A national purchasing office equips sheltered workshops and training centres that glue lenses, seals and covers onto small housings. Hand dispensing gives uneven beads and tires the staff. The office will tender for a benchtop glue dispensing robot with two tables, so that one can be reloaded while the other is worked. Local technicians will repair it with ordinary tools, and bids must show that wearing parts can be bought from catalogues. The tender ceiling is €6,000 a machine, which leaves about €3,500 to make it.

The workshops keep their fixtures, which use M4 screws on a 25 mm grid and two 4 mm pins 168 mm apart. They also keep their Luer-lock tips (ISO 80369-7), which stand up to 25 mm below their fitting. The robot works indoors, one shift a day, 250 days a year, for eight years. EN 60204-1 and ISO 13850 apply.

We mill, turn, saw, weld, cut and fold sheet, and assemble. Outside firms supply castings, extrusions, forgings, mouldings, printed parts, springs, circuit boards, grinding and coatings.

| Need | Target or limit |
|---|---|
| Volume | 300 a year |
| Travel | 500 mm across, 300 mm front to back at each table, 100 mm vertical |
| Top speed | 800 mm/s level, 400 mm/s vertical |
| Load | 8 kg on each table, 5 kg on the head |
| Return to a taught point | within 0.05 mm |
| Work with its fixture | up to 70 mm tall |
| Space, without glue container and loose leads | 850 wide, 700 deep, 650 mm high |
| Mass, without glue container | 60 kg |
| Supply | 230 V, 500 W; air 0.4 to 0.8 MPa in 6 mm tube |
| Glue | at least 3 litres, fed at up to 0.6 MPa |
| Stop | the head may not drop; releasing the stop starts nothing |

---

**What moves, and how hard**

I allow 3.7 kg for the head, 1.1 kg for its vertical slide and 1.2 kg for a table with its saddle. These are estimates until the parts are weighed. Friction is taken as 9 N an axis.

- X: (3.7 + 1.1 + 5) kg × 4 m/s² + 9 N = 48 N.
- Each Y: (1.2 + 8) kg × 4 m/s² + 9 N = 46 N.
- Z: (1.1 + 5) kg × (9.81 + 3) m/s² + 9 N = 87 N.

**Decisions**

1. **The tables move and the bridge stands still.** A travelling bridge would carry beam, columns, head and payload, about 21 kg. At 4 m/s² that asks 84 N before friction, against 46 N in all for a table. It would also pass over the operator's hands. With two moving tables, the idle one runs to the front for reloading. The tables are 240 apart, and the nozzle sweeps from 258 left to 242 right of the middle, past their outer edges at 212.

2. **One belt drive serves all four axes.** A screw of 10 mm lead would turn at 4,800 rpm for 800 mm/s, too fast for a stepper, and servos would strain the cost aim. A 20-tooth pulley of 3 mm pitch moves 60 mm a turn, so the motor turns at 800 rpm.
   - The 1.2 N m motor gives 1.2 / 0.00955 = 126 N at standstill. I count on half, 63 N, for X and Y.
   - Z gets 1.9 N m, so 99 N against 87 N.
   - At 6,400 pulses a turn, one pulse is 0.009 mm.
   - The motor is screwed to the back of the rail bed, so the belt pulls only 13.5 from its flange.
   - An eccentric idler pin gives 5 mm of take-up without a sliding bracket.

3. **Two 12 mm rails with four blocks carry each slide.** On X, slide and payload, 6.1 kg, act at the nozzle, 122 ahead of the rail seats. That is 7.3 N m over rails 47 apart, or 78 N a block. The head's own weight, and acceleration with the slide right down, bring it to about 250 N. Life is (2,840 / 250)³ × 50 km, about 73,000 km. Eight years at full speed without a pause come to 46,000 km.

4. **The stroke sets the width.** Travel 500, overtravel 2, carriage 76 and two 15 mm buffers add up to 608. The beam has that length, and the columns' inner faces carry the buffers. The columns stand outside the base, so they take nothing from the stroke.

5. **The frame is aluminium extrusion.** Eleven profiles of 6063 give sides, front panel, beds, saddles, columns, beam, housing, carriages and covers. At 300 machines a year their dies replace long milling, and their hollows carry cables. In steel, the columns and cross bars alone would add about 16 kg and break the 60 kg limit. The beam's top and bottom walls alone hold it to 96 N × 608³ / (48 × 70,000 × 1.4 million) = 0.005 mm of sag.

6. **The Z motor goes behind the axis.** Motor and brake are 105 long. With a screw drive they would stand on top of the housing, which ends at 565, reach 670 and miss the 650 limit. With the belt they lie behind its upper end, under a sheet hood that also tows the drag chain. A belt lets a load fall, so the motor has a power-off brake: 2 N m / 0.00955 m = 209 N against 60 N of weight.

7. **The needle valve shuts without air.** At 0.4 MPa the 12 mm piston lifts with 106 mm² × 0.4 = 42 N against a 23 N spring. Glue at 0.6 MPa pushes the 2.97 mm needle up with only 4 N, so the spring keeps it shut. The hardened needle closes on an acetal seat. A bought Luer adapter clamps that seat, so a technician changes it from below. Separate glue and air seals have a weep hole between them.

8. **The glue stands beside the robot.** On the head, 3 litres would use up most of the payload. A welded steel tank holds 3.9 litres. At its 0.7 MPa safety setting the shell sees 0.7 × 68 / 5 = 9.5 MPa. The flat bottom sees more, at most 1.24 × 0.7 × 69² / 8² = 65 MPa, against a yield of 235. The lid's stress at its groove and ears has to be worked out. The lid is pushed up with 11 kN, or 3.7 kN for each of three M10 swing bolts: 64 MPa.

9. **The stop holds first and cuts power second.** Opening the stop applies the brake and shuts the valve at once. The controller halts the axes, and a relay cuts the drivers 0.3 to 0.7 s later. A latch, set only by its own button, prevents a restart on release.

**Cables and hoses**

- Y motors and switches are wired inside the base.
- Cables for X, Z and the air valve climb inside the left column.
- Z cables and two air hoses go on through a 31-link drag chain on the beam.
- White glue tube runs behind the beam and loops to the valve.

**Making**

- Extrusions: sawn, with rail and block seats milled, then anodised.
- Tables, tool plate and Z caps: milled from 6061 plate.
- Cross bars, end blocks and belt clamps: from 6061 bar.
- Floor, rear panel, hood, air box and deck: laser-cut sheet, folded where needed.
- Valve parts and idler pins: turned; the needle is hardened and ground.
- Tank: welded, then its seal land and bore are milled.
- Bought: rails, motors, belts, pulleys, drivers, supply, controller, pendant, chain and pneumatics.

**Assembly and service**

1. Dowel and bolt the sides to the cross bars.
2. Load the floor with its electrics and screw it on from below.
3. Build each Y unit on the bench, tension its belt, and bolt it to the bars on pins.
4. Fit front and rear panels, slide in the deck strips, then add covers and tables.
5. Set up the left column, the beam and the right column on hollow dowels.
6. Add Z unit, valve, air box, chain and pendant.
7. Connect the tank; test earth, stop and leaks.

The screws of the electrics lie in the lanes beside the Y beds, so each unit unscrews from above once a deck strip is off.

**Check against the brief**

The model that follows doesn't yet have the four changes asked for below, and all of them hold up its release.

- Volume: the processes suit 300 a year; whether our shop has the hours isn't shown and has to be worked out.
- Travel: met, with strokes of 500, 300 and 100 mm; 1 mm remains at each end before the buffers.
- Speed: to be tested. Stepper torque at 800 rpm on 24 V must be measured, and Z has only 12 N in hand.
- Loads: guides and brake met by calculation; drives to be tested as above.
- Return within 0.05 mm: to be tested. When the other table's load or place changes, the cross bars bend by up to 0.03 mm, which leaves 0.02 mm for all else. The motors run open loop, so a lost step goes unseen until the next homing. How often the axes must home to keep the limit has to be worked out before release.
- Work height: met with the present valve. The nozzle's sleeve rises to 104 above the table; less a 25 mm tip, 79, against the 70 asked for.
- Space: met without the guard, about 750 × 630 × 575 of the 850 × 700 × 650 allowed, with the pendant's plug and the moving glue tube.
- Mass: about 51 kg by estimate, before the changes; to be weighed.
- Supply: met. 350 W at an assumed 85 % efficiency draws 412 W, under the 500 W limit. The air ports take 6 mm tube.
- Glue: volume met, 3.9 litres. Feeding at 0.6 MPa needs shop air above that, and the tank is to be pressure-tested. The buyer must be asked whether workshops with less air can feed at a lower pressure.
- Stop: missed if the Z belt tears or a relay welds; otherwise provided, to be tested. The brake holds through the belt, so a torn belt would let the slide fall. A catch that grips the slide when the belt goes slack must be added and tested, and its place beside the Z rails has to be worked out. The circuit has one channel, so one welded relay could defeat the stop. It needs a two-channel safety relay, with delayed contacts for the drivers, and a stop button with two break contacts, and a risk assessment must say whether that is enough. The relay's place in the base, and how its contacts share the drivers' 8 A, have to be worked out.
- EN 60204-1 and ISO 13850: to be assessed on the first machine.
- Fixtures and tips: met with the present valve. Each table has M4 threads on a 25 mm grid and two 4 mm holes 168 apart, and the outlet is a Luer lock to ISO 80369-7.
- Wearing parts from catalogues: met for rails, belts, bearings and O-rings; missed for the valve's seat, needle and guide, which we make and must keep in stock. A catalogue needle valve with listed spares and a Luer-lock outlet must replace ours. It must open at 0.4 MPa and shut without air, and its fit on the tool plate has to be worked out.
- Repair with ordinary tools: hexagon keys, small spanners and a 10 mm socket serve; to be tried with a technician.
- Eight years: guides met; belts and needle seals to be tested.
- Price: not costed, and the changes add to it. It must be costed against the €3,500 before release. Open-loop steppers, belts, one shared drive and extrusions serve it.

Open points and trade-offs:

- No guard stands between the operator and the moving head; the risk assessment must settle this too. An interlocked guard must close off the head and the working table, and leave only the idle one open, which must be kept from moving meanwhile. The guard's room within the 700 mm depth and its weight within the 60 kg have to be worked out.
- With 8 kg aboard, a table at the rear end of its travel would sink about 0.17 mm on cross bars 20 high. They are 35 high: 0.17 / 1.75³ = 0.03 mm. This repeats only while the other table's load and place stay the same, so points should be taught under working conditions. The extra height weighs 1.8 kg, and the cables run close beneath it.
- To swing the tank bolt that faces the robot right down, the tank must be moved or the pendant taken off.
- At 0.7 MPa the tank stores 27 bar litres. Flammable glues need a separate look at the pressure rules.

design.py (build123d, millimetres) builds the pieces and their assembly, and ends with product, the parts list, where each made piece names the folder of its shop programs. Its other words: bodies: what moves as one, the first standing still; joins: how the copies of a body hold; joints: a tree, each at 0 in the pose drawn; stops: copies that meet at the end of a range; loops: pins that close a linkage; couples: gears, screws, belts and cables; springs: their two ends; cables: drawn only; order: each copy with the way it comes from, and how far; show: about six seconds of the product at work; beside: lies by the product; yearly: how many are made in a year; spec: the ratings, loads, sizes and flows of such a product; drives: what moves each axis; tools: tool points with their payload. Part 1 of 5:

FILE: design.py
"""Benchtop glue dispensing robot: a fixed bridge with X and Z over two Y tables, a needle valve, an air box, a pendant and a pressure tank."""
import math
from functools import cache

from build123d import *


# ---------------------------------------------------------------- threads and screws
PITCH = {2.5: 0.45, 3: 0.5, 4: 0.7, 5: 0.8, 6: 1, 8: 1.25, 10: 1.5, 12: 1, 14: 1, 6.35: 0.907, 9.728: 0.907, 13.157: 1.337}  # M12 and M14 are fine threads
G18, G14, UNF = 9.728, 13.157, 6.35  # ISO 228 pipe threads G1/8 and G1/4; 1/4-28 UNF
CORE = {**{d: round(d - p, 2) for d, p in PITCH.items()}, 8: 6.8, UNF: 5.5, G18: 8.8, G14: 11.8}  # tap drills
CLEAR = {3: 3.4, 4: 4.5, 5: 5.5, 6: 6.6, 8: 9}
SINK = {3: 6, 4: 8, 5: 9.5, 6: 11}  # counterbores for ISO 4762 heads
CAP_HEAD = {3: (5.5, 2.5), 4: (7, 3), 5: (8.5, 4), 6: (10, 5)}  # diameter, key
BUTTON_HEAD = {3: (5.7, 1.65, 2), 4: (7.6, 2.2, 2.5), 5: (9.5, 2.75, 3)}  # diameter, height, key
NUT = {4: (7, 3.2), 6: (10, 3), 8: (13, 6.8), 10: (16, 5), 14: (21, 7)}  # across flats, height; M6, M10 and M14 are thin nuts
CLINCH, CLINCH_SHANK = {3: (4.2, 6.3, 1.5), 4: (5.4, 7.9, 2)}, 0.9  # self-clinching nuts and standoffs: hole, body, height
STUD_D = 4  # self-clinching earth studs
DOWEL = {3: (10, 6), 4: (10, 6), 5: (16, 10)}  # ISO 8734 pins: length, and how deep they are pressed in
HOLLOW_D, HOLLOW_BORE, HOLLOW_L = 8, 6.3, 10  # hollow dowels round the columns' bolts
DOWEL_OVER, TIGHT, SLIP, REAM = 0.01, 0.02, 0.03, 0.2  # a dowel's m6 oversize; one piece is reamed under size to grip it, the other over; stock for a reamer
UP, DOWN, RIGHT, LEFT, BACK, FRONT = (0, 0, 1), (0, 0, -1), (1, 0, 0), (-1, 0, 0), (0, 1, 0), (0, -1, 0)
BOTH = (-1, 1)
SHEET = 1.5  # hood, deck and boxes; bent at a radius of one thickness

# ---------------------------------------------------------------- base
BASE_W, BASE_Z, DECK_Z = 608, 20, 130
BASE_D = 525
HALF = BASE_W / 2
SIDE_T, SIDE_WALL = 20, 3.5
SIDE_IN = HALF - SIDE_T
SIDE_BANDS = (33, 97)  # heights of the solid bands that take the screws
SIDE_CELLS = ((42, 89), (105, 121))
GROOVE_X, GROOVE_W, GROOVE_DEEP = 287.5, 3.5, 5  # drip groove beside the deck
FLOOR_T, FLOOR_HALF = 3, 296
FLOOR_Z = BASE_Z + FLOOR_T
FLOOR_SCREWS = [(s * (SIDE_IN + 6), y) for s in BOTH for y in (45, 155, 265, 375, 500)]
FLOOR_VENTS = [(x, 55) for x in range(-160, 161, 16)]  # air inlet
FOOT_D, FEET = 36, [(s * 252, y) for s in BOTH for y in (30, BASE_D - 30)]
BAR_W, BAR_H, BAR_TOP, BAR_Y, BAR_BOLT = 40, 35, 10, (60, 385), 10  # cross bars; BAR_TOP: above the line of their bolts
BAR_DOWEL, BED_DOWEL = 5, (12, -22)  # one in each end of a bar, and one for each Y bed: behind the bar's middle and across the bed
BOLT_SINK = 6.5
REAR_T, REAR_TOP = 2, 127  # rear panel
REAR_SCREWS = [(s * (HALF - SIDE_T / 2), z) for s in BOTH for z in SIDE_BANDS]
DECK_LIP, DECK_SCREW_Z, DECK_SCREW_X = 17, 118, 40  # folded rear edge of the deck strips

# front panel
PANEL_T, SLOPE, NOSE_Y, NOSE_Z, APRON_Y = 2.5, 28, -48, 79, -35
PANEL_BOSSES, PANEL_BOSS_D = ((-5.5, 121), (-42, 92), (-29.5, 25.5)), 10
CHEEK_T, CHEEK_LAP = 2, 20
CHEEK_SCREWS = [*PANEL_BOSSES, *((CHEEK_LAP / 2, z) for z in SIDE_BANDS)]
BUTTON_X, STOP_X, BUTTON_RUN = (-119, 108, 155, 249), 202, 27  # BUTTON_RUN: down the slope from the deck
RESET_X = BUTTON_X[3]  # the button that resets the stop
BUTTON_HOLE, STOP_HOLE = 19.2, 16.2
ROCKER_AT, ROCKER_CUT = (197, 43), (28.5, 22)
DSUB_AT, DSUB_PITCH, DSUB_CUT = (-205, 43), 25, (18.5, 10)  # D-sub shell size E

# electrics in the base: every unit is screwed down from above, in the three lanes beside the Y beds
SUPPLY_AT, SUPPLY, SUPPLY_HOLES = (174, 160), (215, 115, 30), [(x, y) for x in (-75, 75) for y in (-25, 25)]
TRAY, TRAY_T, TRAY_HOLES, TRAY_POCKET = (200, 144), 3, [(x, s * 65) for x in (20, 85) for s in BOTH], 10  # the supply's screw heads lie in pockets of the floor
DRIVER_Y, DRIVER_X, DRIVER, DRIVER_HOLES = 298, {"Z": -230, "X": -40, "Y1": 40, "Y2": 230}, (118, 75.5, 34), [(-56, 0), (56, 0)]
DRIVER_PLUGS = {"signal": -35, "motor": 5, "power": 35}
CONTROLLER_AT, CONTROLLER, CONTROLLER_HOLES = (-205, 160), (150, 100, 26), [(x, y) for x in (-20, 20) for y in (-56, 56)]
FILTER_AT, FILTER, FILTER_HOLES = (210, 445), (45, 55, 30), [(-29, 0), (29, 0)]
EARTH_AT, FRONT_EARTH, REAR_EARTH = (262, 455), (240, -12), (250, 50)  # the studs in floor, front panel and rear panel
EARTH_WIRES = {"inlet": 90, "rear": 160, "supply": 230, "front": 300}  # the way that each tag points on the floor's stud
BOARD_AT, BOARD, BOARD_R, BOARD_RISE = (-2, 165), (120, 120, 1.6), 3, 7  # it lifts out between the Y beds
BOARD_HOLES = [(i * (BOARD[0] / 2 - 5), j * (BOARD[1] / 2 - 5)) for i in BOTH for j in BOTH]
BOARD_PLUGS = {"supply": (50, 13), "Z": (-40, 52), "X": (-10, 52), "Y1": (8, 52), "Y2": (26, 52), "stop": (42, -52), "reset": (30, -52), "fan": (18, -52),
               "logic": (6, -52), "brake": (-14, -52), "valve": (-32, -52), "control": (-52, -30)}
INLET_AT, INLET_CUT = (FILTER_AT[0], 78), (27.5, 32)  # IEC 60320 C14 with fuse
FAN_AT, FAN, FAN_PITCH = (0, 72), (60, 25), 50
SERIAL_AT = (-205, 72)

# ---------------------------------------------------------------- the drive that all four axes share
# In an axis' own frame x runs along the travel toward the motor, y across, and z up from the rail seats.
RAIL_Y, RAIL_W, RAIL_H, RAIL_PITCH = 23.5, 12, 8, 25  # miniature profile rail 12
BLOCK_H, BLOCK_W, BLOCK_L, BLOCK_X, BLOCK_HOLES = 13, 27, 34.7, 19, (15, 20)
BED_BACK, BED_WALL, TROUGH_Y, TROUGH_Z, DATUM_H = -21, 6, 15, -17, 1
CELL_Y, CELL_TOP = 29, -4
CELL_FLOOR = BED_BACK + BED_WALL
SEAT_STOCK = 0.4  # left for milling on the extruded seats of rails, blocks, tables and plates
CARRIAGE_L, CARRIAGE_T = 76, 6.5
RIB_Y, RIB_Z = (-9.5, RAIL_Y - BLOCK_W / 2), 10  # under a carriage: the datum edge of the master rail's blocks, and the face that meets the buffers
CARRIAGE_TOP = BLOCK_H + CARRIAGE_T
CARRIAGE_SINK = 3.5
BLOCK_PLACES = [(i * BLOCK_X, j * RAIL_Y) for j in BOTH for i in BOTH]
BLOCK_SCREWS = [(x + i * BLOCK_HOLES[0] / 2, y + j * BLOCK_HOLES[1] / 2) for x, y in BLOCK_PLACES for i in BOTH for j in BOTH]
MOTOR_SIDE, MOTOR_PITCH, MOTOR_PILOT, MOTOR_FLANGE, SHAFT_D, SHAFT_L, BRAKE_L = 56.4, 47.14, 38.1, 5, 8, 30, 29  # NEMA 23
MOTOR_L, Z_MOTOR_L = 56, 76
MOTOR_HOLES = [(i * MOTOR_PITCH / 2, j * MOTOR_PITCH / 2) for i in BOTH for j in BOTH]
PILOT_BORE = 38.2  # the motor sits on the bed's back, so that the belt pulls only 13.5 from its flange
BELT_PITCH, BELT_W, BELT_Z, PULLEY_TEETH = 3, 15, -15, 20  # HTD 3M
BELT_R = BELT_PITCH * PULLEY_TEETH / (2 * math.pi)
BELT_LAND, BELT_BACK, TOOTH_H, TOOTH_W = 0.381, 0.8, 1.148, 1.8
WHEEL_Z, WHEEL_L, WHEEL_RIM, PULLEY_HUB, PULLEY_HUB_D = -16.5, 18, 22, 7, 16  # pulley and idler; the pulley's hub points away from the motor
WHEEL_TOP = WHEEL_Z + WHEEL_L
HUB_Z = WHEEL_TOP + PULLEY_HUB / 2
BEARING_BORE, BEARING_D, BEARING_RING = 6, 13, 8  # two 686 in each idler
# The idler's pin is an eccentric with 5 of take-up. A key on its hexagon turns it until the belt has 35 N (Z: 45 N), and holds it while the nut is tightened.
PIN_THROW, PIN_D, PIN_COLLAR, PIN_COLLAR_T, PIN_THREAD, PIN_HEX, PIN_HOLE, PIN_SPOT = 2.5, 5.98, 16, 1.5, 10, (5, 4.5), 6.1, 22
CLIP_D, CLIP_T = 5, 0.7  # groove for E-clip DIN 6799 5
PIN_Z = TROUGH_Z - PIN_COLLAR_T
PIN_SEAT = WHEEL_Z - PIN_Z  # heights on the pin, from its collar's underside
PIN_GROOVE = PIN_SEAT + WHEEL_L + 0.1
PIN_TOP = PIN_GROOVE + 1.9 + PIN_HEX[1]
# The clamp is drawn onto the toothed jaw by a screw across the belt, and squeezes the belt's back between them.
CLAMP_L, CLAMP_X, CLAMP_SCREWS, CLAMP_DRAW_Z, CLAMP_SQUEEZE = 22, -3.5, [(-7, -2.5), (7, -2.5)], 5, 0.15
CLAMP_Y, CLAMP_Z, CLAMP_LEG, CLAMP_LINK = (2, 14), (-15.5, 9.5), 9.5, (0.4, 2.6)
JAW_BACK, JAW_SHELF, JAW_GROOVES, JAW_GROOVE_D, JAW_GROOVE_DEEP = -7, 0.2, 7, 2, 1.2
# A buffer is struck end on, and gives 4 to 5 at 1.5 kN when an axis runs in at full speed; the rails are long enough for that.
BUFFER_D, BUFFER_L, BUFFER_Z, BUFFER_PLATE, BUFFER_STUD, OVERTRAVEL, RAIL_SPARE = 12, 15, 14.5, 1.5, 8, 1, 85
SWITCH_Y, SWITCH_RUN, SWITCH_H, SWITCH_PITCH, SWITCH_LEAD_Y, SLEEVE_D = -28, 4, 12.5, 20, -31.5, 3.6  # SWITCH_RUN: past the rail's end; the flag trips it 2.5 before the buffer
FLAG_T, FLAG_L, FLAG_DROP, FLAG_SCREWS = 1, 10, 4, (-21, -14.5)
FLAG_Z = BLOCK_H + CARRIAGE_T / 2
# stroke, motor, idler, and the carriage as drawn, from the middle of the stroke
DRIVE = {"X": (500, 275, -283, 115), "Y": (300, 175, -185, -9), "Z": (100, 117, -84, 11)}
MOTOR_TORQUE = {"X": 1.2, "Y": 1.2, "Z": 1.9}  # N m, holding; a stepper is rated at half of it

# carriage of X and Z: two fins reach round the cover
FIN_Y, FIN_T, HEAD_Z, HEAD_TOP, HEAD_Y = 37.5, 3.5, 24, 35, 48  # a fin runs 1 clear of lip and cover
TOOL_PITCH, TOOL_Y = 34, 43
HEAD_DOWELS = [(s * 22, -TOOL_Y) for s in BOTH]
COVER_Z, COVER_HALF, LIP_Y = 21, 36.5, 42

# ---------------------------------------------------------------- Y axes
Y_SPACING, Y_MID, Y_SEAT = 240, 306, 128
END_T, Y_COVER_W, Y_COVER_H, Y_COVER_T, Y_COVER_EDGE = 3, 110, 28, 2, 8.5
Y_BED_X = (END_T - Y_MID, BASE_D - END_T - Y_MID)
Y_WALL_Y, Y_WALL_TOP, DECK_SLOT_Y, DECK_SLOT_H = (48, 54), 12, 51, 1.8
Y_BED_SCREWS = [(y - Y_MID, s * 35.5) for y in BAR_Y for s in BOTH]
Y_BED_DOWELS = [(y - Y_MID + BED_DOWEL[0], BED_DOWEL[1]) for y in BAR_Y]
END_COVER_SCREW, END_BLOCK_SCREW = (51, 24), (41, 9)  # across, and above the deck
END_BLOCK, END_BLOCK_FOOT, END_BLOCK_BOLT, END_BLOCK_SINK = (12, 92, 20), 29, 22, 8.5
SADDLE_W, SADDLE_LEG, SADDLE_Z = 132, 10, (4, 38)
TABLE, TABLE_R, TABLE_GRID = (180, 184, 8), 3, 25
TABLE_SCREWS = [(i * 30, j * (SADDLE_W - SADDLE_LEG) / 2) for i in BOTH for j in BOTH]
SADDLE_DOWELS = [(0, s * (SADDLE_W - SADDLE_LEG) / 2) for s in BOTH]
TABLE_DOWELS, DOWEL_D = [(0, s * 84) for s in BOTH], 4
DECK_EDGE = Y_SPACING / 2 - DECK_SLOT_Y - 0.5
DECK_STRIPS = {"centre": 2 * DECK_EDGE, "side": GROOVE_X - (Y_SPACING - DECK_EDGE)}
DECK_SIDE_X = GROOVE_X - DECK_STRIPS["side"] / 2

# ---------------------------------------------------------------- bridge
COLUMN_T, COLUMN_Y, COLUMN_TOP = 27, 420, 464
COLUMN_OUT = HALF + COLUMN_T
COLUMN_CELLS, COLUMN_WALL = ((436, 469), (483, 510)), 4  # the rear cell carries the cables
COLUMN_BANDS = (428, 476, 517.5)  # solid webs that take the screws
COLUMN_LINE = (464, 1.5, 0.5)  # the groove down the inner face: y, width, depth
BEAM_Z, BEAM_H, BEAM_WALL, BEAM_LIP = 417, 92, 3.5, 20
BEAM_SEAT = COLUMN_Y + COVER_Z
BEAM_REAR = BEAM_SEAT - BASE_D
BEAM_BOLT, BEAM_BOSS = 39.5, 13
FOOT_BOLTS = [(y, z) for y in COLUMN_BANDS[:2] for z in SIDE_BANDS]
BEAM_BOLTS = [(y, BEAM_Z + s * BEAM_BOLT) for y in COLUMN_BANDS[1:] for s in BOTH]
FOOT_DOWELS, BEAM_DOWELS = FOOT_BOLTS[::3], BEAM_BOLTS[::3]  # a diagonal pair of each
DUCT_Y, DUCT_W, DUCT_LOW, DUCT_HIGH = 496.5, 25, (48, 84), (432, 460)  # cable windows
BEAM_COVER_L, BEAM_COVER_T, BEAM_COVER_SCREW, BEAM_COVER_BAND = 654, 3, (323, 15), (9, 0.5)  # a band along each edge lies a step lower
COLUMN_CAP_SCREWS = [(HALF + 18, COLUMN_BANDS[0]), (HALF + 18, COLUMN_BANDS[2])]
KEY_HOLE = 20  # in the beam's rear wall, for a socket on the idler's nut
HATCH_X, HATCH_Y, HATCH, HATCH_SCREWS = 195, 32, (120, 88), [(x, s * 38) for x in (190, 280) for s in BOTH]  # it leaves 47 free before the motor's socket
# The pendant's bracket reaches forward from the right column, so that the whole head passes behind the pendant
BRACKET_X, BRACKET_Y, BRACKET_Z, BRACKET_T, BRACKET_LEG, BRACKET_SCREWS = 308, 290, (343, 373), 3, 34, [(323, 350), (323, 366)]
PEG_AT, PEG_D, PEG_L, PEG_HEAD, PEG_THREAD, PEG_SLOT = (286, 366.5), 6, 29, (7.6, 3), 10, 1
PEG_RELIEF = (3, 1.5)
UNION_AT, UNION_RISE = (317.5, 386), 7  # glue line union behind the right column

# drag chain
LINK_PITCH, LINK_H, LINK_W, LINK_INSIDE, LINK_TURN, LINK_PIN = 21, 20, 34, 26, 30, 5
CHAIN_Y, CHAIN_X, LOWER_LINKS, UPPER_LINKS = 496, -247, 17, 9
BEND_JOINTS = 180 // LINK_TURN
LINKS = LOWER_LINKS + BEND_JOINTS - 1 + UPPER_LINKS
CHAIN_Z = BEAM_Z + BEAM_H / 2 + LINK_H / 2
ANCHOR_SCREWS = [(-23, s * 21) for s in BOTH]
CHAIN_SLOT = (-271, 28)  # where the cables leave the beam: middle and length
TOW_SCREWS = [(-20, s * 8) for s in BOTH]
LANE = {"Z home": 485.6, "Z motor": 489.6, "brake": 494, "solenoid": 497.5, "X motor": 502, "X home": 506.5}  # y of each cable in column and chain

# ---------------------------------------------------------------- head
HEAD_X = -DRIVE["X"][3]
Z_MID, Z_W, Z_ENDS, Z_LIP = 398, 90, (285, 556), 22
Z_BACK = BEAM_SEAT - HEAD_TOP
Z_SEAT = Z_BACK + BED_BACK
Z_BED_X = tuple(z - Z_MID for z in Z_ENDS)
Z_BOLTS = [(BEAM_Z + i * TOOL_Y - Z_MID, j * TOOL_PITCH) for i in BOTH for j in BOTH]
Z_DOWELS = [(BEAM_Z - y - Z_MID, x) for x, y in HEAD_DOWELS]
Z_COVER_FLAT, Z_COVER_TOP, Z_COVER_T, Z_COVER_SCREW = 29, 27, 2.5, (4.5, 14)  # screws: from the end, across
CAP_T, CAP_TONGUE, CAP_BOLTS = 9, (9, 44, 17.5), [(s * 22, -11) for s in BOTH]
PLATE, PLATE_R, PLATE_TOP, PLATE_ROWS, PLATE_SINK = (192, 100, 8), 4, 48, 4, 4.5  # PLATE_TOP: above the carriage's middle
HOOD_Z, HOOD_REAR, HOOD_LAP = (487, 564.5), 521, 16
HOOD_SCREWS = [(Z_BACK - 10, z) for z in (497, 547)]
HOOD_NOTCH = (476, 534)  # the chain enters behind and above this corner
HOOD_RELIEF = 498  # the chain's bend rises under this edge at the right end of the stroke
HOSE_LANES, HOSE_PORTS, HOSE_PORT_D = (500, 505.5), [(431, 553), (419, 553)], 6  # y in the chain; y and z in the hood's right wall
CLIP_AT = (0, 490)

# ---------------------------------------------------------------- valve; heights from the end of the nozzle's sleeve
VALVE_X, TIP_Z = -8, 239
TOOL_HOLES, TOOL_DOWELS = range(43, 124, 20), (53, 113)  # on the tool plate's centre line
VALVE_MOUNT, MOUNT_RELIEF, MOUNT_BOLTS, MOUNT_SINK = (25, 12, 93), 0.5, TOOL_HOLES[2::2], 6.5
NOZZLE_D, NOZZLE_Z, NOZZLE_L, NOZZLE_HEX = 10, 9, 28.5, 17
LUER_TIP, LUER_TAPER, LUER_PROUD, LUER_COLLAR, LUER_DEEP, OUTLET_D = 3.97, 0.06, 2.1, (7, 8), 7, 1.5  # male Luer lock, ISO 80369-7, for throw-away tips
SEAT_Z, SEAT_D, SEAT_BORE, SEAT_MOUTH = (14, 17), 5.45, 1.4, 2.6  # acetal seat, clamped by the Luer adapter
NOZZLE_BORE, NOZZLE_NOSE, NOZZLE_END, NOZZLE_GLAND = 4.2, (10.7, 42.9), 45.4, (8, 1.1)  # the seal in its nose keeps glue out of the thread
PORT_THREAD, PORT_RELIEF, PORT_TAPPED, PORT_FLOOR, RELIEF = 12, 10.2, 44, 45.5, 2
FLUID, FLUID_Z, FLUID_PORT_Z, FLUID_SCREWS = (20, 22, 35), 37, 52, [(s * 6, 60) for s in BOTH]
FLUID_DOWELS = [(-6, 42), (6, 68)]
BODY_Z = FLUID_Z + FLUID[2]
BODY_D, BODY_SQUARE, BODY_TOP, AIR_PORTS, PORT_FLAT, PORT_SEAT, PLUG_Z = 22, 89, 138, (97, 126), 10, 9.5, 81
# The body's spigot slides into the block. Two cone-point screws, set a little below its dimples, clock it and draw it down on its shoulder
PILOT_D, PILOT_Z, SPIGOT_D, SPIGOT_Z, LOCK_Z, LOCK_L, DIMPLE_R, DIMPLE_RISE = 10, 63, 9.96, 64, 67.5, 6, 3.7, 0.2
WEEP_Z, GLAND_D, GLAND_H, GLAND_LEAD = 76, 5.6, 2, (6.3, 1)  # every seal is led in at 20 degrees
CYLINDER_D, CYLINDER_Z, LEAD_IN, CAP_THREAD, CAP_Z = 12, 94, (118, 120), 14, 130
CAP_SEAL_Z, CAP_SEAL_D, CAP_SEAT, CAP_LEAD = 135, 12.2, 14.6, (15.4, 1.1)
# The guide slips in from below and is trapped by the block; it comes out by its flange, and frees both needle seals
GUIDE_L, GUIDE_BORE, GUIDE_D, GUIDE_FLANGE, GUIDE_NECK, GUIDE_VENT = 26, 3, 5.56, (8, 0.9), (4.8, 11, 20), 1.5
GUIDE_NOSE = (5.5, GLAND_LEAD[1])  # it fills the block's lead-in, and backs the glue seal in the gland's straight bore
NEEDLE_D, NEEDLE_TIP, NEEDLE_THREAD, NEEDLE_LIFT, NEEDLE_EYE = 2.97, 0.8, 4.5, 0.5, (1.2, 100)  # a pin through the eye holds the needle against the piston's spanner
PISTON_Z, PISTON_D, PISTON_H, PISTON_GROOVE, PISTON_STEM, PISTON_FLATS = 103, 11.85, 8, (9.4, 2), (5.5, 14), (4.5, 5)
SPRING_D, SPRING_WIRE, SPRING_COILS, SPRING_FREE = 8.5, 1, 7, 27  # 23 N as fitted
CAP_FLANGE, CAP_NECK, CAP_TOP, CAP_TAPPED, CAP_BORE = (17, 4), 12, 150, 9, 4
CAP_FLATS = (10, 6)
ADJUSTER_Z = PISTON_Z + PISTON_H + PISTON_STEM[1] + NEEDLE_LIFT
ADJUSTER_STEM, ADJUSTER_GROOVE, ADJUSTER_THREAD, KNOB_D, KNOB_Z = 3.94, (2.4, 133, 1.4), 142.5, 11, (158, 177)
ELBOW_LEAN = 25
VALVE_AT = (HEAD_X + VALVE_X, Z_SEAT - HEAD_TOP - PLATE[2] - VALVE_MOUNT[1] - FLUID[1] / 2, TIP_Z)

# ---------------------------------------------------------------- air box
BOX_W, BOX_Y, BOX_Z = 68, (417, 521), (271, 464)
BOX_LEFT, BOX_X = -COLUMN_OUT - BOX_W, -COLUMN_OUT - BOX_W / 2
GAUGE_Z, THROTTLE_Z, REGULATOR_Z = 416, 369, 320
BOX_FRONT_HOLES = ((GAUGE_Z, 40.4), (THROTTLE_Z, 12.2), (REGULATOR_Z, 30.4))
OUTLETS, AIR_INLET, EXHAUSTS = [(-381, 445), (-343, 445)], (-373, 445), [(-347, 440), (-343, 462)]
BOX_SCREWS = [(COLUMN_BANDS[0], 295), (COLUMN_BANDS[0], 392), (COLUMN_BANDS[1], 430)]
SOLENOID_Z, SOLENOID_HOLES, BOX_CABLE, BUSH_D = 348, (-8, 8), (DUCT_Y, 400), 11
LID_TAB, LID_TAB_Y, LID_SCREWS = 15, (460, 515), [(BOX_LEFT + 9.5, y) for y in (470, 505)]

# ---------------------------------------------------------------- pendant, about its peg
PENDANT_W, PENDANT_GRIP, PENDANT_T, PENDANT_ROWS = 98, 69, 30, (-6.5, -78, -106, -191)  # rows: top, shoulder, neck, foot
PENDANT_Y, PENDANT_ROLL, PENDANT_YAW, PENDANT_SHIFT = 268, 7.5, -10, -2
PENDANT_ARCH, PENDANT_RIM, PENDANT_SEAM = 5, (4, 2), (0.8, 0.5)  # top and foot are arched; the face stands proud inside a rim; the seam between the shells
SCREEN, SCREEN_Z, KEY, KEY_PITCH, KEY_Z = (53, 43), -44, (10.5, 9), (12.5, 11), -93

# ---------------------------------------------------------------- tank
TANK_AT, TANK_D, TANK_H, TANK_TURN = (423, 311), 146, 286, -22
TANK_WALL, BOTTOM_T, BOTTOM_Z, BOTTOM_SEAT = 5, 8, 5, 138
RIM_BORE, RIM_H, RIM_SPIGOT, RIM_LEAD = 130, 10, (135.4, 3), 0.8  # a turned ring is welded on the tube, as the seal's land; land and bore are finished after welding
LID_D, LID_T, EAR, EAR_SLOT = 153, 10, (98, 30), 11
LID_SPIGOT = (129.6, 5)  # it centres the lid within 0.2
LID_GROOVE = (138, 4, 2.3)  # the O-ring 132 x 3 is stretched onto its inner wall, so that it stays in the lifted lid
BOLT_R, BOLT_Z, BOLT_L, BOLTS = 87, 240, 75, 3
LUG_T, LUG_GAP, LUG_Z, LUG_R, LUG_HOLE = 5, 13, (227, 252), 99, 10.5
LID_PORTS = {"outlet": (0, 0, G18), "regulator": (45, 34, G14), "vent": (-55, 12, G18), "relief": (28, -38, G18)}
LID_Z = TANK_H + LID_T
FEED_SAG, FEED_ARCH = (465, 470, 290), 390  # the feed tube hangs behind the tank and arches into the lid, with slack to lift the dip tube out


# ---------------------------------------------------------------- features that many pieces share
ON = (Align.CENTER, Align.CENTER, Align.MIN)
UNDER = (Align.CENTER, Align.CENTER, Align.MAX)


def facing(way, points):
    """Places whose z points along way."""
    return [Plane(point, z_dir=way).location for point in points]


def level(points, z):
    return [(x, y, z) for x, y in points]


def drilled(d, depth):
    Cylinder(d / 2, depth, align=UNDER, mode=Mode.SUBTRACT)


def tapped(d, depth, through=False):
    """A thread at its major diameter; a blind one has three pitches of tap drill below it."""
    drilled(d, depth)
    if not through:
        drilled(CORE[d], depth + 3 * PITCH[d])


def counterbored(d, sink, depth):
    drilled(CLEAR[d], depth)
    drilled(SINK[d], sink)


def reamed(d, depth):
    """A blind reamed hole; its pilot drill runs 0.5 deeper."""
    drilled(d, depth)
    drilled(round(d - REAM, 1), depth + 0.5)


def dowel_seat(d):
    reamed(d - TIGHT, DOWEL[d][1] + 0.5)


def dowel_socket(d):
    """It takes the end of a dowel that stands in the other piece."""
    reamed(d + SLIP, DOWEL[d][0] - DOWEL[d][1] + 0.5)


def hollow_seat(fit=-TIGHT):
    reamed(HOLLOW_D + fit, HOLLOW_L / 2 + 0.5)


def spanner_flats(across, low, high):
    """Two spanner flats on a round piece."""
    for side in BOTH:
        block((-10, 10), (side * across / 2, side * 10), (low, high), Mode.SUBTRACT)


def block(xs, ys, zs, mode=Mode.ADD):
    """A box between two values on each axis."""
    with Locations(tuple(sum(pair) / 2 for pair in (xs, ys, zs))):
        Box(*(abs(b - a) for a, b in (xs, ys, zs)), mode=mode)


def disc(d, low, high, mode=Mode.ADD):
    with Locations((0, 0, low)):
        Cylinder(d / 2, high - low, align=ON, mode=mode)


def outline(points):
    """A face through corners (x, y) or (x, y, radius)."""
    if sum(a[0] * b[1] - b[0] * a[1] for a, b in zip(points, [*points[1:], points[0]])) < 0:
        points = points[::-1]
    with BuildSketch() as sketch:
        Polygon(*[p[:2] for p in points], align=None)
        for x, y, radius in (p for p in points if len(p) > 2):
            fillet(sketch.vertices().sort_by_distance((x, y, 0))[0], radius)
    return sketch.sketch


def mirrored(half):
    """The corners of one half of a section, and those of the other."""
    return [*half, *((-p[0], *p[1:]) for p in reversed(half))]


def oblong(xs, ys, radius):
    return outline([(xs[0], ys[0], radius), (xs[1], ys[0], radius), (xs[1], ys[1], radius), (xs[0], ys[1], radius)])


def prism(sketch, plane, start, end, mode=Mode.ADD):
    """Extrudes a sketch on a plane, between two distances along the plane's normal."""
    extrude(plane.offset(start) * sketch, amount=end - start, dir=plane.z_dir, mode=mode)


def turned(points, mode=Mode.ADD):
    """Revolves corners (diameter, z) about z."""
    revolve(Plane.XZ * outline([(p[0] / 2, *p[1:]) for p in points]), Axis.Z, mode=mode)


def hexagon(flats):
    with BuildSketch() as sketch:
        RegularPolygon(flats / 2, 6, major_radius=False)
    return sketch.sketch


def slots(points, length, width, turn=0):
    with BuildSketch() as sketch:
        with Locations(*points):
            SlotCenterToCenter(length, width, rotation=turn)
    return sketch.sketch


def flange(start, out, up, width, height, t=SHEET):
    """A square bend and its leg. start lies on the outer face where the bend begins; the width runs along out x up."""
    leg = outline([(0, 0), (2 * t + 1, 0), (2 * t + 1, height), (0, height)]) & outline([(-t, 0), (2 * t, 0, 2 * t), (2 * t, height), (t, height), (t, t, t), (-t, t)])
    prism(leg, Plane(start, x_dir=out, z_dir=Vector(out).cross(Vector(up))), 0, width)


# ================================================================ base
def side_section(side):
    """side: -1 left, 1 right."""
    deck = DECK_Z - SHEET
    corners = [(SIDE_IN, FLOOR_Z), (FLOOR_HALF + 0.3, FLOOR_Z), (FLOOR_HALF + 0.3, BASE_Z), (HALF, BASE_Z, 1), (HALF, DECK_Z, 1), (GROOVE_X + GROOVE_W, DECK_Z),
               (GROOVE_X + GROOVE_W, DECK_Z - GROOVE_DEEP), (GROOVE_X, DECK_Z - GROOVE_DEEP), (GROOVE_X, deck), (SIDE_IN, deck)]
    with BuildSketch() as section:
        add(outline([(side * p[0], *p[1:]) for p in corners]))
        for heights in SIDE_CELLS:
            add(oblong((side * (SIDE_IN + SIDE_WALL), side * (HALF - SIDE_WALL)), heights, 2), mode=Mode.SUBTRACT)
    return section.sketch


def base_side(side):
    out = (side, 0, 0)
    with BuildPart() as part:
        prism(side_section(side), Plane.XZ, -BASE_D, 0)
        with Locations(*facing(out, [(side * HALF, y + s * BAR_BOLT, SIDE_BANDS[1]) for y in BAR_Y for s in BOTH])):
            counterbored(6, BOLT_SINK, SIDE_T)
        with Locations(*facing(out, [(side * HALF, y, z) for y, z in FOOT_BOLTS])):
            tapped(6, SIDE_T, through=True)
        with Locations(*facing(out, [(side * HALF, y, z) for y, z in FOOT_DOWELS])):
            hollow_seat()
        with Locations(*facing((-side, 0, 0), [(side * SIDE_IN, y, SIDE_BANDS[1]) for y in BAR_Y])):
            dowel_socket(BAR_DOWEL)
        with Locations(*facing(out, [(side * HALF, CHEEK_LAP / 2, z) for z in SIDE_BANDS])):
            tapped(4, 9)
        with Locations(*facing(DOWN, [(x, y, FLOOR_Z) for x, y in FLOOR_SCREWS if x * side > 0])):
            tapped(4, 9)
        with Locations(*facing(BACK, [(x, BASE_D, z) for x, z in REAR_SCREWS if x * side > 0])):
            tapped(4, 10)
        if side < 0:
            prism(duct(DUCT_LOW), Plane.YZ, -HALF, -SIDE_IN, Mode.SUBTRACT)
    return part.part


def duct(heights):
    """A cable window into the left column."""
    return oblong((DUCT_Y - DUCT_W / 2, DUCT_Y + DUCT_W / 2), heights, 5.5)


@cache
def make_left_side():
    return base_side(-1)


@cache
def make_right_side():
    return base_side(1)


BAR_TOP_DOWELS = [(side * Y_SPACING / 2 - BED_DOWEL[1], BED_DOWEL[0], BAR_TOP) for side in BOTH]


@cache
def make_cross_bar():
    with BuildPart() as part:
        block((-SIDE_IN, SIDE_IN), (-BAR_W / 2, BAR_W / 2), (BAR_TOP - BAR_H, BAR_TOP))
        for side in BOTH:
            with Locations(*facing((side, 0, 0), [(side * SIDE_IN, s * BAR_BOLT, 0) for s in BOTH])):
                tapped(6, 14)
            with Locations(*facing((side, 0, 0), [(side * SIDE_IN, 0, 0)])):
                dowel_seat(BAR_DOWEL)
        with Locations(*BAR_TOP_DOWELS):
            dowel_seat(BAR_DOWEL)
        with Locations(*[(side * Y_SPACING / 2 + y, 0, BAR_TOP) for side in BOTH for _, y in Y_BED_SCREWS[:2]]):
            tapped(5, 12)
    return part.part


def shifted(points, by):
    return [(x + by[0], y + by[1]) for x, y in points]


DRIVER_SCREWS = [(x, DRIVER_Y + along) for x in DRIVER_X.values() for along, _ in DRIVER_HOLES]
UNIT_SCREWS = [*shifted(CONTROLLER_HOLES, CONTROLLER_AT), *shifted(FILTER_HOLES, FILTER_AT), *shifted(TRAY_HOLES, SUPPLY_AT)]


@cache
def make_floor():
    with BuildPart() as part:
        prism(oblong((-FLOOR_HALF, FLOOR_HALF), (0.2, BASE_D - 0.2), 2), Plane.XY, 0, FLOOR_T)
        prism(slots(FLOOR_VENTS, 44, 6, 90), Plane.XY, 0, FLOOR_T, Mode.SUBTRACT)
        with Locations(*level(FLOOR_SCREWS, FLOOR_T)):
            drilled(CLEAR[4], FLOOR_T)
        with Locations(*level(shifted(SUPPLY_HOLES, SUPPLY_AT), FLOOR_T)):
            drilled(TRAY_POCKET, FLOOR_T)
        with Locations(*level(FEET, FLOOR_T)):
            drilled(CLEAR[8], FLOOR_T)
        for points, d in (([*DRIVER_SCREWS, *UNIT_SCREWS], CLINCH[4][0]), (shifted(BOARD_HOLES, BOARD_AT), CLINCH[3][0]), ([EARTH_AT], STUD_D)):
            with Locations(*level(points, FLOOR_T)):
                drilled(d, FLOOR_T)
    return part.part


@cache
def make_supply_tray():
    with BuildPart() as part:
        prism(cutout((0, 0), TRAY, 5), Plane.XY, 0, TRAY_T)
        with Locations(*level([*SUPPLY_HOLES, *TRAY_HOLES], TRAY_T)):
            drilled(CLEAR[4], TRAY_T)
    return part.part


def panel_outline(reach=0):
    """The front panel's outer line; a cheek reaches further back."""
    nose_top = DECK_Z + NOSE_Y * math.tan(math.radians(SLOPE))
    return [*([(reach, DECK_Z, 2)] if reach else []), (0, DECK_Z), (NOSE_Y, nose_top, 8), (NOSE_Y, NOSE_Z, 10), (APRON_Y, NOSE_Z + NOSE_Y - APRON_Y, 10), (APRON_Y, BASE_Z, 3.5),
            (reach, BASE_Z, 2) if reach else (0, BASE_Z)]


def panel_section():
    with BuildSketch() as inside:
        add(outline(panel_outline()))
        offset(amount=-PANEL_T, kind=Kind.INTERSECTION)
        add(outline([(-2 * PANEL_T, BASE_Z + PANEL_T), (1, BASE_Z + PANEL_T), (1, DECK_Z - 14), (-2 * PANEL_T, DECK_Z - 14)]))
        with Locations(*PANEL_BOSSES):
            Circle(PANEL_BOSS_D / 2, mode=Mode.SUBTRACT)
    with BuildSketch() as section:
        add(outline(panel_outline()))
        hollow = inside.faces().sort_by(SortBy.AREA)[-1]
        add(hollow.fillet_2d(0.8, [v for v in hollow.vertices() if v.X < -PANEL_BOSS_D and any(abs(math.dist((v.X, v.Y), boss) - PANEL_BOSS_D / 2) < 0.01 for boss in PANEL_BOSSES)]), mode=Mode.SUBTRACT)
    return section.sketch


def on_slope(x):
    """A place on the sloped face, with z out of it."""
    return Location((x, 0, DECK_Z), (SLOPE, 0, 0)) * Location((0, -BUTTON_RUN, 0))


def dsub_cutout(at):
    with BuildSketch() as sketch:
        with Locations(at):
            RectangleRounded(*DSUB_CUT, 2.5)
            with GridLocations(DSUB_PITCH, 1, 2, 1):
                Circle(3.2 / 2)
    return sketch.sketch


def cutout(at, size, radius):
    return oblong(*((c - s / 2, c + s / 2) for c, s in zip(at, size)), radius)


@cache
def make_front_panel():
    with BuildPart() as part:
        prism(panel_section(), Plane.YZ, -HALF, HALF)
        with Locations(*[on_slope(x) for x in BUTTON_X]):
            drilled(BUTTON_HOLE, PANEL_T)
        with Locations(on_slope(STOP_X)):
            drilled(STOP_HOLE, PANEL_T)
        for opening in (cutout(ROCKER_AT, ROCKER_CUT, 1.6), dsub_cutout(DSUB_AT)):
            prism(opening, Plane.XZ, -APRON_Y - PANEL_T, -APRON_Y, Mode.SUBTRACT)
        for side in BOTH:
            with Locations(*facing((side, 0, 0), [(side * HALF, y, z) for y, z in PANEL_BOSSES])):
                tapped(4, 10)
        with Locations((*FRONT_EARTH, BASE_Z + PANEL_T)):
            drilled(STUD_D, PANEL_T)
    return part.part


@cache
def make_cheek():
    with BuildPart() as part:
        prism(outline(panel_outline(CHEEK_LAP)), Plane.YZ, 0, CHEEK_T)
        with Locations(*facing(RIGHT, [(CHEEK_T, y, z) for y, z in CHEEK_SCREWS])):
            drilled(CLEAR[4], CHEEK_T)
    return part.part


DECK_SCREWS = [(x + s * DECK_SCREW_X, DECK_SCREW_Z) for x in (-DECK_SIDE_X, 0, DECK_SIDE_X) for s in BOTH]
FAN_SCREWS = shifted([(i * FAN_PITCH / 2, j * FAN_PITCH / 2) for i in BOTH for j in BOTH], FAN_AT)


@cache
def make_rear_panel():
    with BuildPart() as part:
        prism(oblong((-HALF, HALF), (BASE_Z, REAR_TOP), 2), Plane.XZ, -REAR_T, 0)
        for opening in (cutout(INLET_AT, INLET_CUT, 1), dsub_cutout(SERIAL_AT)):
            prism(opening, Plane.XZ, -REAR_T, 0, Mode.SUBTRACT)
        for rise in range(-24, 25, 8):  # fan grille
            prism(slots([(FAN_AT[0], FAN_AT[1] + rise)], 2 * math.sqrt(26 ** 2 - rise ** 2) - 2, 5), Plane.XZ, -REAR_T, 0, Mode.SUBTRACT)
        for points, d in (([*REAR_SCREWS, *FAN_SCREWS], CLEAR[4]), (DECK_SCREWS, CLINCH[3][0]), ([REAR_EARTH], STUD_D)):
            with Locations(*facing(BACK, [(x, REAR_T, z) for x, z in points])):
                drilled(d, REAR_T)
    return part.part


def deck_strip(width):
    """Its top lies on z = 0."""
    bend = BASE_D + REAR_T - SHEET
    with BuildPart() as part:
        block((-width / 2, width / 2), (0.2, bend), (-SHEET, 0))
        flange((width / 2, bend, 0), BACK, DOWN, width, DECK_LIP)
        with Locations(*facing(BACK, [(s * DECK_SCREW_X, bend + 2 * SHEET, DECK_SCREW_Z - DECK_Z) for s in BOTH])):
            drilled(CLEAR[3], SHEET)
    return part.part


@cache
def make_centre_deck():
    return deck_strip(DECK_STRIPS["centre"])


@cache
def make_side_deck():
    return deck_strip(DECK_STRIPS["side"])


@cache
def make_power_board():
    with BuildPart() as part:
        prism(cutout((0, 0), BOARD[:2], BOARD_R), Plane.XY, 0, BOARD[2])
        with Locations(*level(BOARD_HOLES, BOARD[2])):
            drilled(3.2, BOARD[2])
    return part.part


# ================================================================ the shared drive
def rail_length(axis):
    return DRIVE[axis][0] + RAIL_SPARE


def rail_holes(axis):
    count = (rail_length(axis) - 10) // (2 * RAIL_PITCH)
    return [k * RAIL_PITCH for k in range(-count, count + 1)]


def rail_screws(axis):
    """Every second hole of both rails."""
    return [(x, s * RAIL_Y) for s in BOTH for x in rail_holes(axis)[::2]]


def buffer_root(axis):
    """From the middle of the stroke to the face that a buffer stands on."""
    return (DRIVE[axis][0] + CARRIAGE_L) / 2 + OVERTRAVEL + BUFFER_L


def switch_screws(axis):
    return [(rail_length(axis) / 2 + SWITCH_RUN, SWITCH_Y + s * SWITCH_PITCH / 2) for s in BOTH]


def ledges(wall, stock):
    """The inside of a rail bed, from wall to wall: a datum shoulder for the master rail, two seats and the belt's trough."""
    edge = RAIL_Y + RAIL_W / 2
    step = [(-edge, stock), (-edge, 0)] if stock else []
    return [(wall, DATUM_H), (edge - stock / 2, DATUM_H), (edge - stock / 2, stock), (TROUGH_Y, stock), (TROUGH_Y, TROUGH_Z, 1), (-TROUGH_Y, TROUGH_Z, 1), (-TROUGH_Y, stock), *step, (-wall, 0)]


def bed_section(right, cell_end, stock):
    """right: the corners of the right side, from the back to the top of the wall's inner face."""
    with BuildSketch() as section:
        add(outline([*right, *ledges(right[-1][0], stock), *mirrored(right)[len(right):]]))
        for side in BOTH:
            add(oblong((side * CELL_Y, side * cell_end), (CELL_FLOOR, CELL_TOP), 1), mode=Mode.SUBTRACT)
    return section.sketch


def drive_features(axis):
    """What every rail bed has for its rails, home switch, idler and motor."""
    _, motor, idler, _ = DRIVE[axis]
    with Locations(*level([*rail_screws(axis), switch_screws(axis)[1]], 0)):
        tapped(3, 6)
    with Locations((*switch_screws(axis)[0], 0)):
        tapped(3, -CELL_TOP, through=True)
    with Locations((switch_screws(axis)[0][0], SWITCH_LEAD_Y, 0)):
        drilled(SLEEVE_D, -BED_BACK)
    with Locations((idler, -PIN_THROW, TROUGH_Z)):
        drilled(PIN_SPOT, PIN_COLLAR_T)
        drilled(PIN_HOLE, TROUGH_Z - BED_BACK)
    with Locations((motor, 0, 0)):
        drilled(PILOT_BORE, -BED_BACK)
        with Locations(*MOTOR_HOLES):
            tapped(4, -BED_BACK, through=True)


def underside(stock):
    """A carriage's underside from left to right: the rib, between two seats for the blocks."""
    seat, foot, datum, edge = BLOCK_H - stock, RIB_Z - stock, RIB_Y[1] + stock / 2, RAIL_Y + BLOCK_W / 2 + 0.5
    middle = [(RIB_Y[0], seat), (RIB_Y[0], foot), (datum, foot), (datum, seat)]
    return [(-edge, BLOCK_H), (-edge, seat), *middle, (edge, seat), (edge, BLOCK_H)] if stock else middle


def carriage_features():
    """What every carriage has for its blocks, belt clamp and home flag."""
    with Locations(*level([*BLOCK_SCREWS, *shifted(CLAMP_SCREWS, (CLAMP_X, 0))], CARRIAGE_TOP)):
        counterbored(3, CARRIAGE_SINK, CARRIAGE_TOP - RIB_Z)
    with Locations(*facing(RIGHT, [(CARRIAGE_L / 2, y, FLAG_Z) for y in FLAG_SCREWS])):
        tapped(3, 4.8)


JAW_FACE = round(BELT_R - BELT_LAND, 2)
CLAMP_FACE = round(BELT_R + BELT_BACK - CLAMP_SQUEEZE, 2)
JAW_GROOVE_X = [(k - (JAW_GROOVES - 1) / 2) * BELT_PITCH for k in range(JAW_GROOVES)]


@cache
def make_belt_clamp():
    """Its leg is drawn against the jaw; its lip reaches over the belt and presses on the belt's back."""
    (inner, outer), (bottom, top), (low, high) = CLAMP_Y, CLAMP_Z, CLAMP_LINK
    with BuildPart() as part:
        prism(outline([(inner, low), (CLAMP_FACE, low), (CLAMP_FACE, bottom), (outer, bottom), (outer, high), (CLAMP_LEG, high), (CLAMP_LEG, top), (inner, top)]), Plane.YZ, -CLAMP_L / 2, CLAMP_L / 2)
        with Locations(*facing(FRONT, [(0, inner, CLAMP_DRAW_Z)])):
            tapped(4, CLAMP_LEG - inner, through=True)
    return part.part


@cache
def make_clamp_jaw():
    """It hangs from the carriage's rib; seven teeth of the belt lie in its grooves."""
    with BuildPart() as part:
        prism(outline([(JAW_BACK, BELT_Z), (JAW_FACE, BELT_Z), (JAW_FACE, JAW_SHELF), (CLAMP_Y[0], JAW_SHELF), (CLAMP_Y[0], RIB_Z), (JAW_BACK, RIB_Z)]), Plane.YZ, -CLAMP_L / 2, CLAMP_L / 2)
        floor = JAW_FACE - JAW_GROOVE_DEEP + JAW_GROOVE_D / 2
        prism(slots([(x, floor + 1) for x in JAW_GROOVE_X], 2, JAW_GROOVE_D, 90), Plane.XY, BELT_Z, JAW_SHELF, Mode.SUBTRACT)
        with Locations(*level(CLAMP_SCREWS, RIB_Z)):
            tapped(3, 7)
        with Locations(*facing(FRONT, [(0, JAW_BACK, CLAMP_DRAW_Z)])):
            drilled(CLEAR[4], CLAMP_Y[0] - JAW_BACK)
    return part.part


@cache
def make_idler_pin():
    """Journal and collar lie on z; the stud stands off it by the throw."""
    key, key_l = PIN_HEX
    shoulder, above = BEARING_RING - 0.2, PIN_GROOVE + CLIP_T + 0.05
    with BuildPart() as part:
        turned([(0, 0), (PIN_COLLAR, 0), (PIN_COLLAR, PIN_COLLAR_T), (shoulder, PIN_COLLAR_T), (shoulder, PIN_SEAT), (PIN_D, PIN_SEAT), (PIN_D, PIN_GROOVE), (CLIP_D, PIN_GROOVE), (CLIP_D, above),
                (PIN_D, above), (PIN_D, PIN_TOP - key_l), (0, PIN_TOP - key_l)])
        prism(hexagon(key), Plane.XY, PIN_TOP - key_l, PIN_TOP)
        with Locations((0, -PIN_THROW, -PIN_THREAD)):
            Cone(2.3, 3, 0.7, align=ON)
            disc(6, 0.7, PIN_THREAD)
    return part.part


@cache
def make_home_flag():
    """Its foot lies on the carriage's end at x = 0."""
    bend = SWITCH_Y + 1.5 * FLAG_T
    with BuildPart() as part:
        block((0, FLAG_T), (bend, FLAG_SCREWS[1] + 3.5), (BLOCK_H, CARRIAGE_TOP))
        flange((0, bend, BLOCK_H), FRONT, RIGHT, CARRIAGE_T, FLAG_L, FLAG_T)
        block((3 * FLAG_T, FLAG_L), (SWITCH_Y - FLAG_T / 2, SWITCH_Y + FLAG_T / 2), (BLOCK_H - FLAG_DROP, BLOCK_H))
        with Locations(*facing(RIGHT, [(FLAG_T, y, FLAG_Z) for y in FLAG_SCREWS])):
            drilled(CLEAR[3], FLAG_T)
    return part.part


# ================================================================ Y axes
DECK_LEVEL = DECK_Z - Y_SEAT
END_BLOCK_X = (Y_BED_X[0] + END_BLOCK[0] / 2, *(s * (buffer_root("Y") + END_BLOCK[0] / 2) for s in BOTH))  # the first and the last take the end plates, the last two the buffers


def y_bed_section(stock=0):
    shelf, out = DECK_LEVEL - SHEET, Y_COVER_W / 2
    return bed_section([(out, BED_BACK, 1), (out, shelf), (DECK_SLOT_Y, shelf), (DECK_SLOT_Y, shelf + DECK_SLOT_H), (Y_WALL_Y[1], shelf + DECK_SLOT_H), (Y_WALL_Y[1], Y_WALL_TOP, 1), (Y_WALL_Y[0], Y_WALL_TOP)], out - 5, stock)


@cache
def make_y_bed():
    with BuildPart() as part:
        prism(y_bed_section(), Plane.YZ, *Y_BED_X)
        drive_features("Y")
        with Locations(*level(Y_BED_SCREWS, DATUM_H)):
            counterbored(5, DATUM_H - CELL_FLOOR, DATUM_H - BED_BACK)
        with Locations(*level(Y_BED_DOWELS, 0)):
            drilled(BAR_DOWEL + SLIP, -BED_BACK)
        with Locations(*[(x, s * END_BLOCK_BOLT, 0) for x in END_BLOCK_X for s in BOTH]):
            tapped(4, 10)
    return part.part


def saddle_section(stock=0):
    out, inner, top = SADDLE_W / 2, SADDLE_W / 2 - SADDLE_LEG, SADDLE_Z[1] + stock
    return outline([*mirrored([(inner, BLOCK_H, 1), (inner, SADDLE_Z[0]), (out, SADDLE_Z[0]), (out, top), (inner, top), (inner, CARRIAGE_TOP, 1)]), *underside(stock)])


@cache
def make_saddle():
    with BuildPart() as part:
        prism(saddle_section(), Plane.YZ, -CARRIAGE_L / 2, CARRIAGE_L / 2)
        carriage_features()
        with Locations(*level(TABLE_SCREWS, SADDLE_Z[1])):
            tapped(4, 10)
        with Locations(*level(SADDLE_DOWELS, SADDLE_Z[1])):
            dowel_seat(4)
    return part.part

@cache
def make_table():
    with BuildPart() as part:
        prism(cutout((0, 0), TABLE[:2], TABLE_R), Plane.XY, 0, TABLE[2])
        with Locations((0, 0, TABLE[2])):
            with GridLocations(TABLE_GRID, TABLE_GRID, 7, 7):
                tapped(4, TABLE[2], through=True)
            with Locations(*TABLE_DOWELS):
                drilled(DOWEL_D, TABLE[2])  # H7, for the fixture's dowels
            with Locations(*TABLE_SCREWS):
                CounterSinkHole(CLEAR[4] / 2, 4.5, counter_sink_angle=90)
        with Locations(*facing(DOWN, level(SADDLE_DOWELS, 0))):
            dowel_socket(4)
    return part.part


def y_cover_section():
    """Its heights count from the deck."""
    out, low = Y_COVER_W / 2, Y_COVER_H - Y_COVER_EDGE
    return outline(mirrored([(out - 8, Y_COVER_H - Y_COVER_T, 2), (out - 8, low, 1), (out, low, 1), (out, Y_COVER_H, 2)]))


@cache
def make_y_cover():
    with BuildPart() as part:
        prism(y_cover_section(), Plane.YZ, *Y_BED_X)
        for way, x in zip((LEFT, RIGHT), Y_BED_X):
            with Locations(*facing(way, [(x, s * END_COVER_SCREW[0], END_COVER_SCREW[1]) for s in BOTH])):
                tapped(3, 8)
    return part.part


@cache
def make_y_end_plate():
    with BuildPart() as part:
        prism(outline(mirrored([(Y_COVER_W / 2, 0), (Y_COVER_W / 2, Y_COVER_H, 2)])), Plane.YZ, 0, END_T)
        for (y, z), d in ((END_COVER_SCREW, 3), (END_BLOCK_SCREW, 4)):
            with Locations(*facing(RIGHT, [(END_T, s * y, z) for s in BOTH])):
                drilled(CLEAR[d], END_T)
    return part.part


@cache
def make_y_end_block():
    length, width, height = END_BLOCK
    with BuildPart() as part:
        prism(outline(mirrored([(END_BLOCK_FOOT, 0), (END_BLOCK_FOOT, 2), (width / 2, 2), (width / 2, height)])), Plane.YZ, -length / 2, length / 2)
        with Locations(*[(0, s * END_BLOCK_BOLT, height) for s in BOTH]):
            counterbored(4, END_BLOCK_SINK, height)
        with Locations(*facing(RIGHT, [(length / 2, 0, BUFFER_Z), *((length / 2, s * END_BLOCK_SCREW[0], END_BLOCK_SCREW[1] + DECK_LEVEL) for s in BOTH)])):
            tapped(4, length, through=True)
    return part.part


# ================================================================ bridge
def column_section(side):
    line, width, deep = COLUMN_LINE
    with BuildSketch() as section:
        add(oblong((side * HALF, side * COLUMN_OUT), (COLUMN_Y, BASE_D), 1))
        add(outline([(side * HALF, line - width / 2), (side * (HALF + deep), line), (side * HALF, line + width / 2)]), mode=Mode.SUBTRACT)
        for ys in COLUMN_CELLS:
            add(oblong((side * (HALF + COLUMN_WALL), side * (COLUMN_OUT - COLUMN_WALL)), ys, 1), mode=Mode.SUBTRACT)
    return section.sketch


def column(side):
    out = (side, 0, 0)
    with BuildPart() as part:
        prism(column_section(side), Plane.XY, BASE_Z, COLUMN_TOP)
        with Locations(*facing(out, [(side * COLUMN_OUT, y, z) for y, z in (*FOOT_BOLTS, *BEAM_BOLTS)])):
            counterbored(6, BOLT_SINK, COLUMN_T)
        with Locations(*facing((-side, 0, 0), [(side * HALF, y, z) for y, z in (*FOOT_DOWELS, *BEAM_DOWELS)])):
            hollow_seat(SLIP)
        with Locations(*facing((-side, 0, 0), [(side * HALF, BEAM_SEAT - BUFFER_Z, BEAM_Z)])):
            tapped(4, BUFFER_STUD + 1)
        with Locations(*facing(FRONT, [(side * BEAM_COVER_SCREW[0], COLUMN_Y, BEAM_Z + s * BEAM_COVER_SCREW[1]) for s in BOTH])):
            tapped(3, 7)
        with Locations(*[(side * x, y, COLUMN_TOP) for x, y in COLUMN_CAP_SCREWS]):
            tapped(3, 6)
        if side > 0:
            with Locations(*facing(FRONT, [(x, COLUMN_Y, z) for x, z in BRACKET_SCREWS])):
                tapped(4, 8)
            with Locations(*facing(BACK, [(UNION_AT[0], BASE_D, UNION_AT[1])])):
                tapped(3, 7)
        else:
            for heights in (DUCT_LOW, DUCT_HIGH):
                prism(duct(heights), Plane.YZ, -HALF - COLUMN_WALL, -HALF, Mode.SUBTRACT)
            with Locations(*facing(out, [(-COLUMN_OUT, y, z) for y, z in BOX_SCREWS])):
                tapped(4, 8)
            with Locations(*facing(out, [(-COLUMN_OUT, COLUMN_BANDS[1], SOLENOID_Z + z) for z in SOLENOID_HOLES])):
                tapped(3, 7)
            with Locations(*facing(out, [(-COLUMN_OUT, *BOX_CABLE)])):
                drilled(BUSH_D, COLUMN_WALL)
    return part.part


@cache
def make_left_column():
    return column(-1)


@cache
def make_right_column():
    return column(1)


@cache
def make_column_cap():
    """Its outer edge lies toward +x; it is turned over for the left column."""
    with BuildPart() as part:
        prism(oblong((HALF, COLUMN_OUT), (COLUMN_Y, BASE_D), 1), Plane.XY, 0, SHEET)
        with Locations(*level(COLUMN_CAP_SCREWS, SHEET)):
            drilled(CLEAR[3], SHEET)
    return part.part


def beam_section(stock=0):
    out, inner, boss = BEAM_H / 2, BEAM_H / 2 - BEAM_WALL, BEAM_BOLT - BEAM_BOSS / 2
    first, second = (BEAM_SEAT - y for y in COLUMN_BANDS[1:])
    with BuildSketch() as section:
        add(bed_section([(out, BEAM_REAR, 1.5), (out, BEAM_LIP, 1.5), (LIP_Y, BEAM_LIP)], LIP_Y - 1, stock))
        add(outline(mirrored([(inner, BED_BACK), (inner, first + BEAM_BOSS / 2), (boss, first + BEAM_BOSS / 2, 3), (boss, first - BEAM_BOSS / 2, 3), (inner, first - BEAM_BOSS / 2),
                              (inner, second + BEAM_BOSS / 2), (boss, second + BEAM_BOSS / 2, 3), (boss, BEAM_REAR + BEAM_WALL)])), mode=Mode.SUBTRACT)
    return section.sketch


@cache
def make_beam():
    """In the frame of the X axis: x runs to the left, y down and z to the front."""
    with BuildPart() as part:
        prism(beam_section(), Plane.YZ, -HALF, HALF)
        drive_features("X")
        for side in BOTH:
            with Locations(*facing((side, 0, 0), [(side * HALF, BEAM_Z - z, BEAM_SEAT - y) for y, z in BEAM_BOLTS])):
                tapped(6, 16)
            with Locations(*facing((side, 0, 0), [(side * HALF, BEAM_Z - z, BEAM_SEAT - y) for y, z in BEAM_DOWELS])):
                hollow_seat()
        prism(oblong((HATCH_X, HALF + 10), (-HATCH_Y, HATCH_Y), 5.5), Plane.XY, BEAM_REAR, BEAM_REAR + BEAM_WALL, Mode.SUBTRACT)
        with Locations(*facing(DOWN, level(HATCH_SCREWS, BEAM_REAR))):
            tapped(3, 6)
        with Locations(*facing(DOWN, [(DRIVE["X"][2], -PIN_THROW, BEAM_REAR)])):
            drilled(KEY_HOLE, BEAM_WALL)
        prism(cutout((-CHAIN_SLOT[0], BEAM_SEAT - DUCT_Y), (CHAIN_SLOT[1], DUCT_W), 5.5), Plane.XZ, BEAM_H / 2 - BEAM_WALL, BEAM_H / 2, Mode.SUBTRACT)
        with Locations(*facing(FRONT, [(-CHAIN_X - x, -BEAM_H / 2, BEAM_SEAT - CHAIN_Y - y) for x, y in ANCHOR_SCREWS])):
            tapped(3, 6.5)
    return part.part


def beam_cover_section():
    """Flat in the middle; the band along each edge steps down and thins out."""
    band, step = BEAM_COVER_BAND
    return outline(mirrored([(COVER_HALF, 0), (COVER_HALF, BEAM_COVER_T - 2 * step, 0.8), (COVER_HALF - band + step, BEAM_COVER_T - step), (COVER_HALF - band, BEAM_COVER_T)]))


@cache
def make_beam_cover():
    with BuildPart() as part:
        prism(beam_cover_section(), Plane.YZ, -BEAM_COVER_L / 2, BEAM_COVER_L / 2)
        with Locations((0, 0, BEAM_COVER_T)):
            with GridLocations(*(2 * v for v in BEAM_COVER_SCREW), 2, 2):
                drilled(CLEAR[3], BEAM_COVER_T)
    return part.part
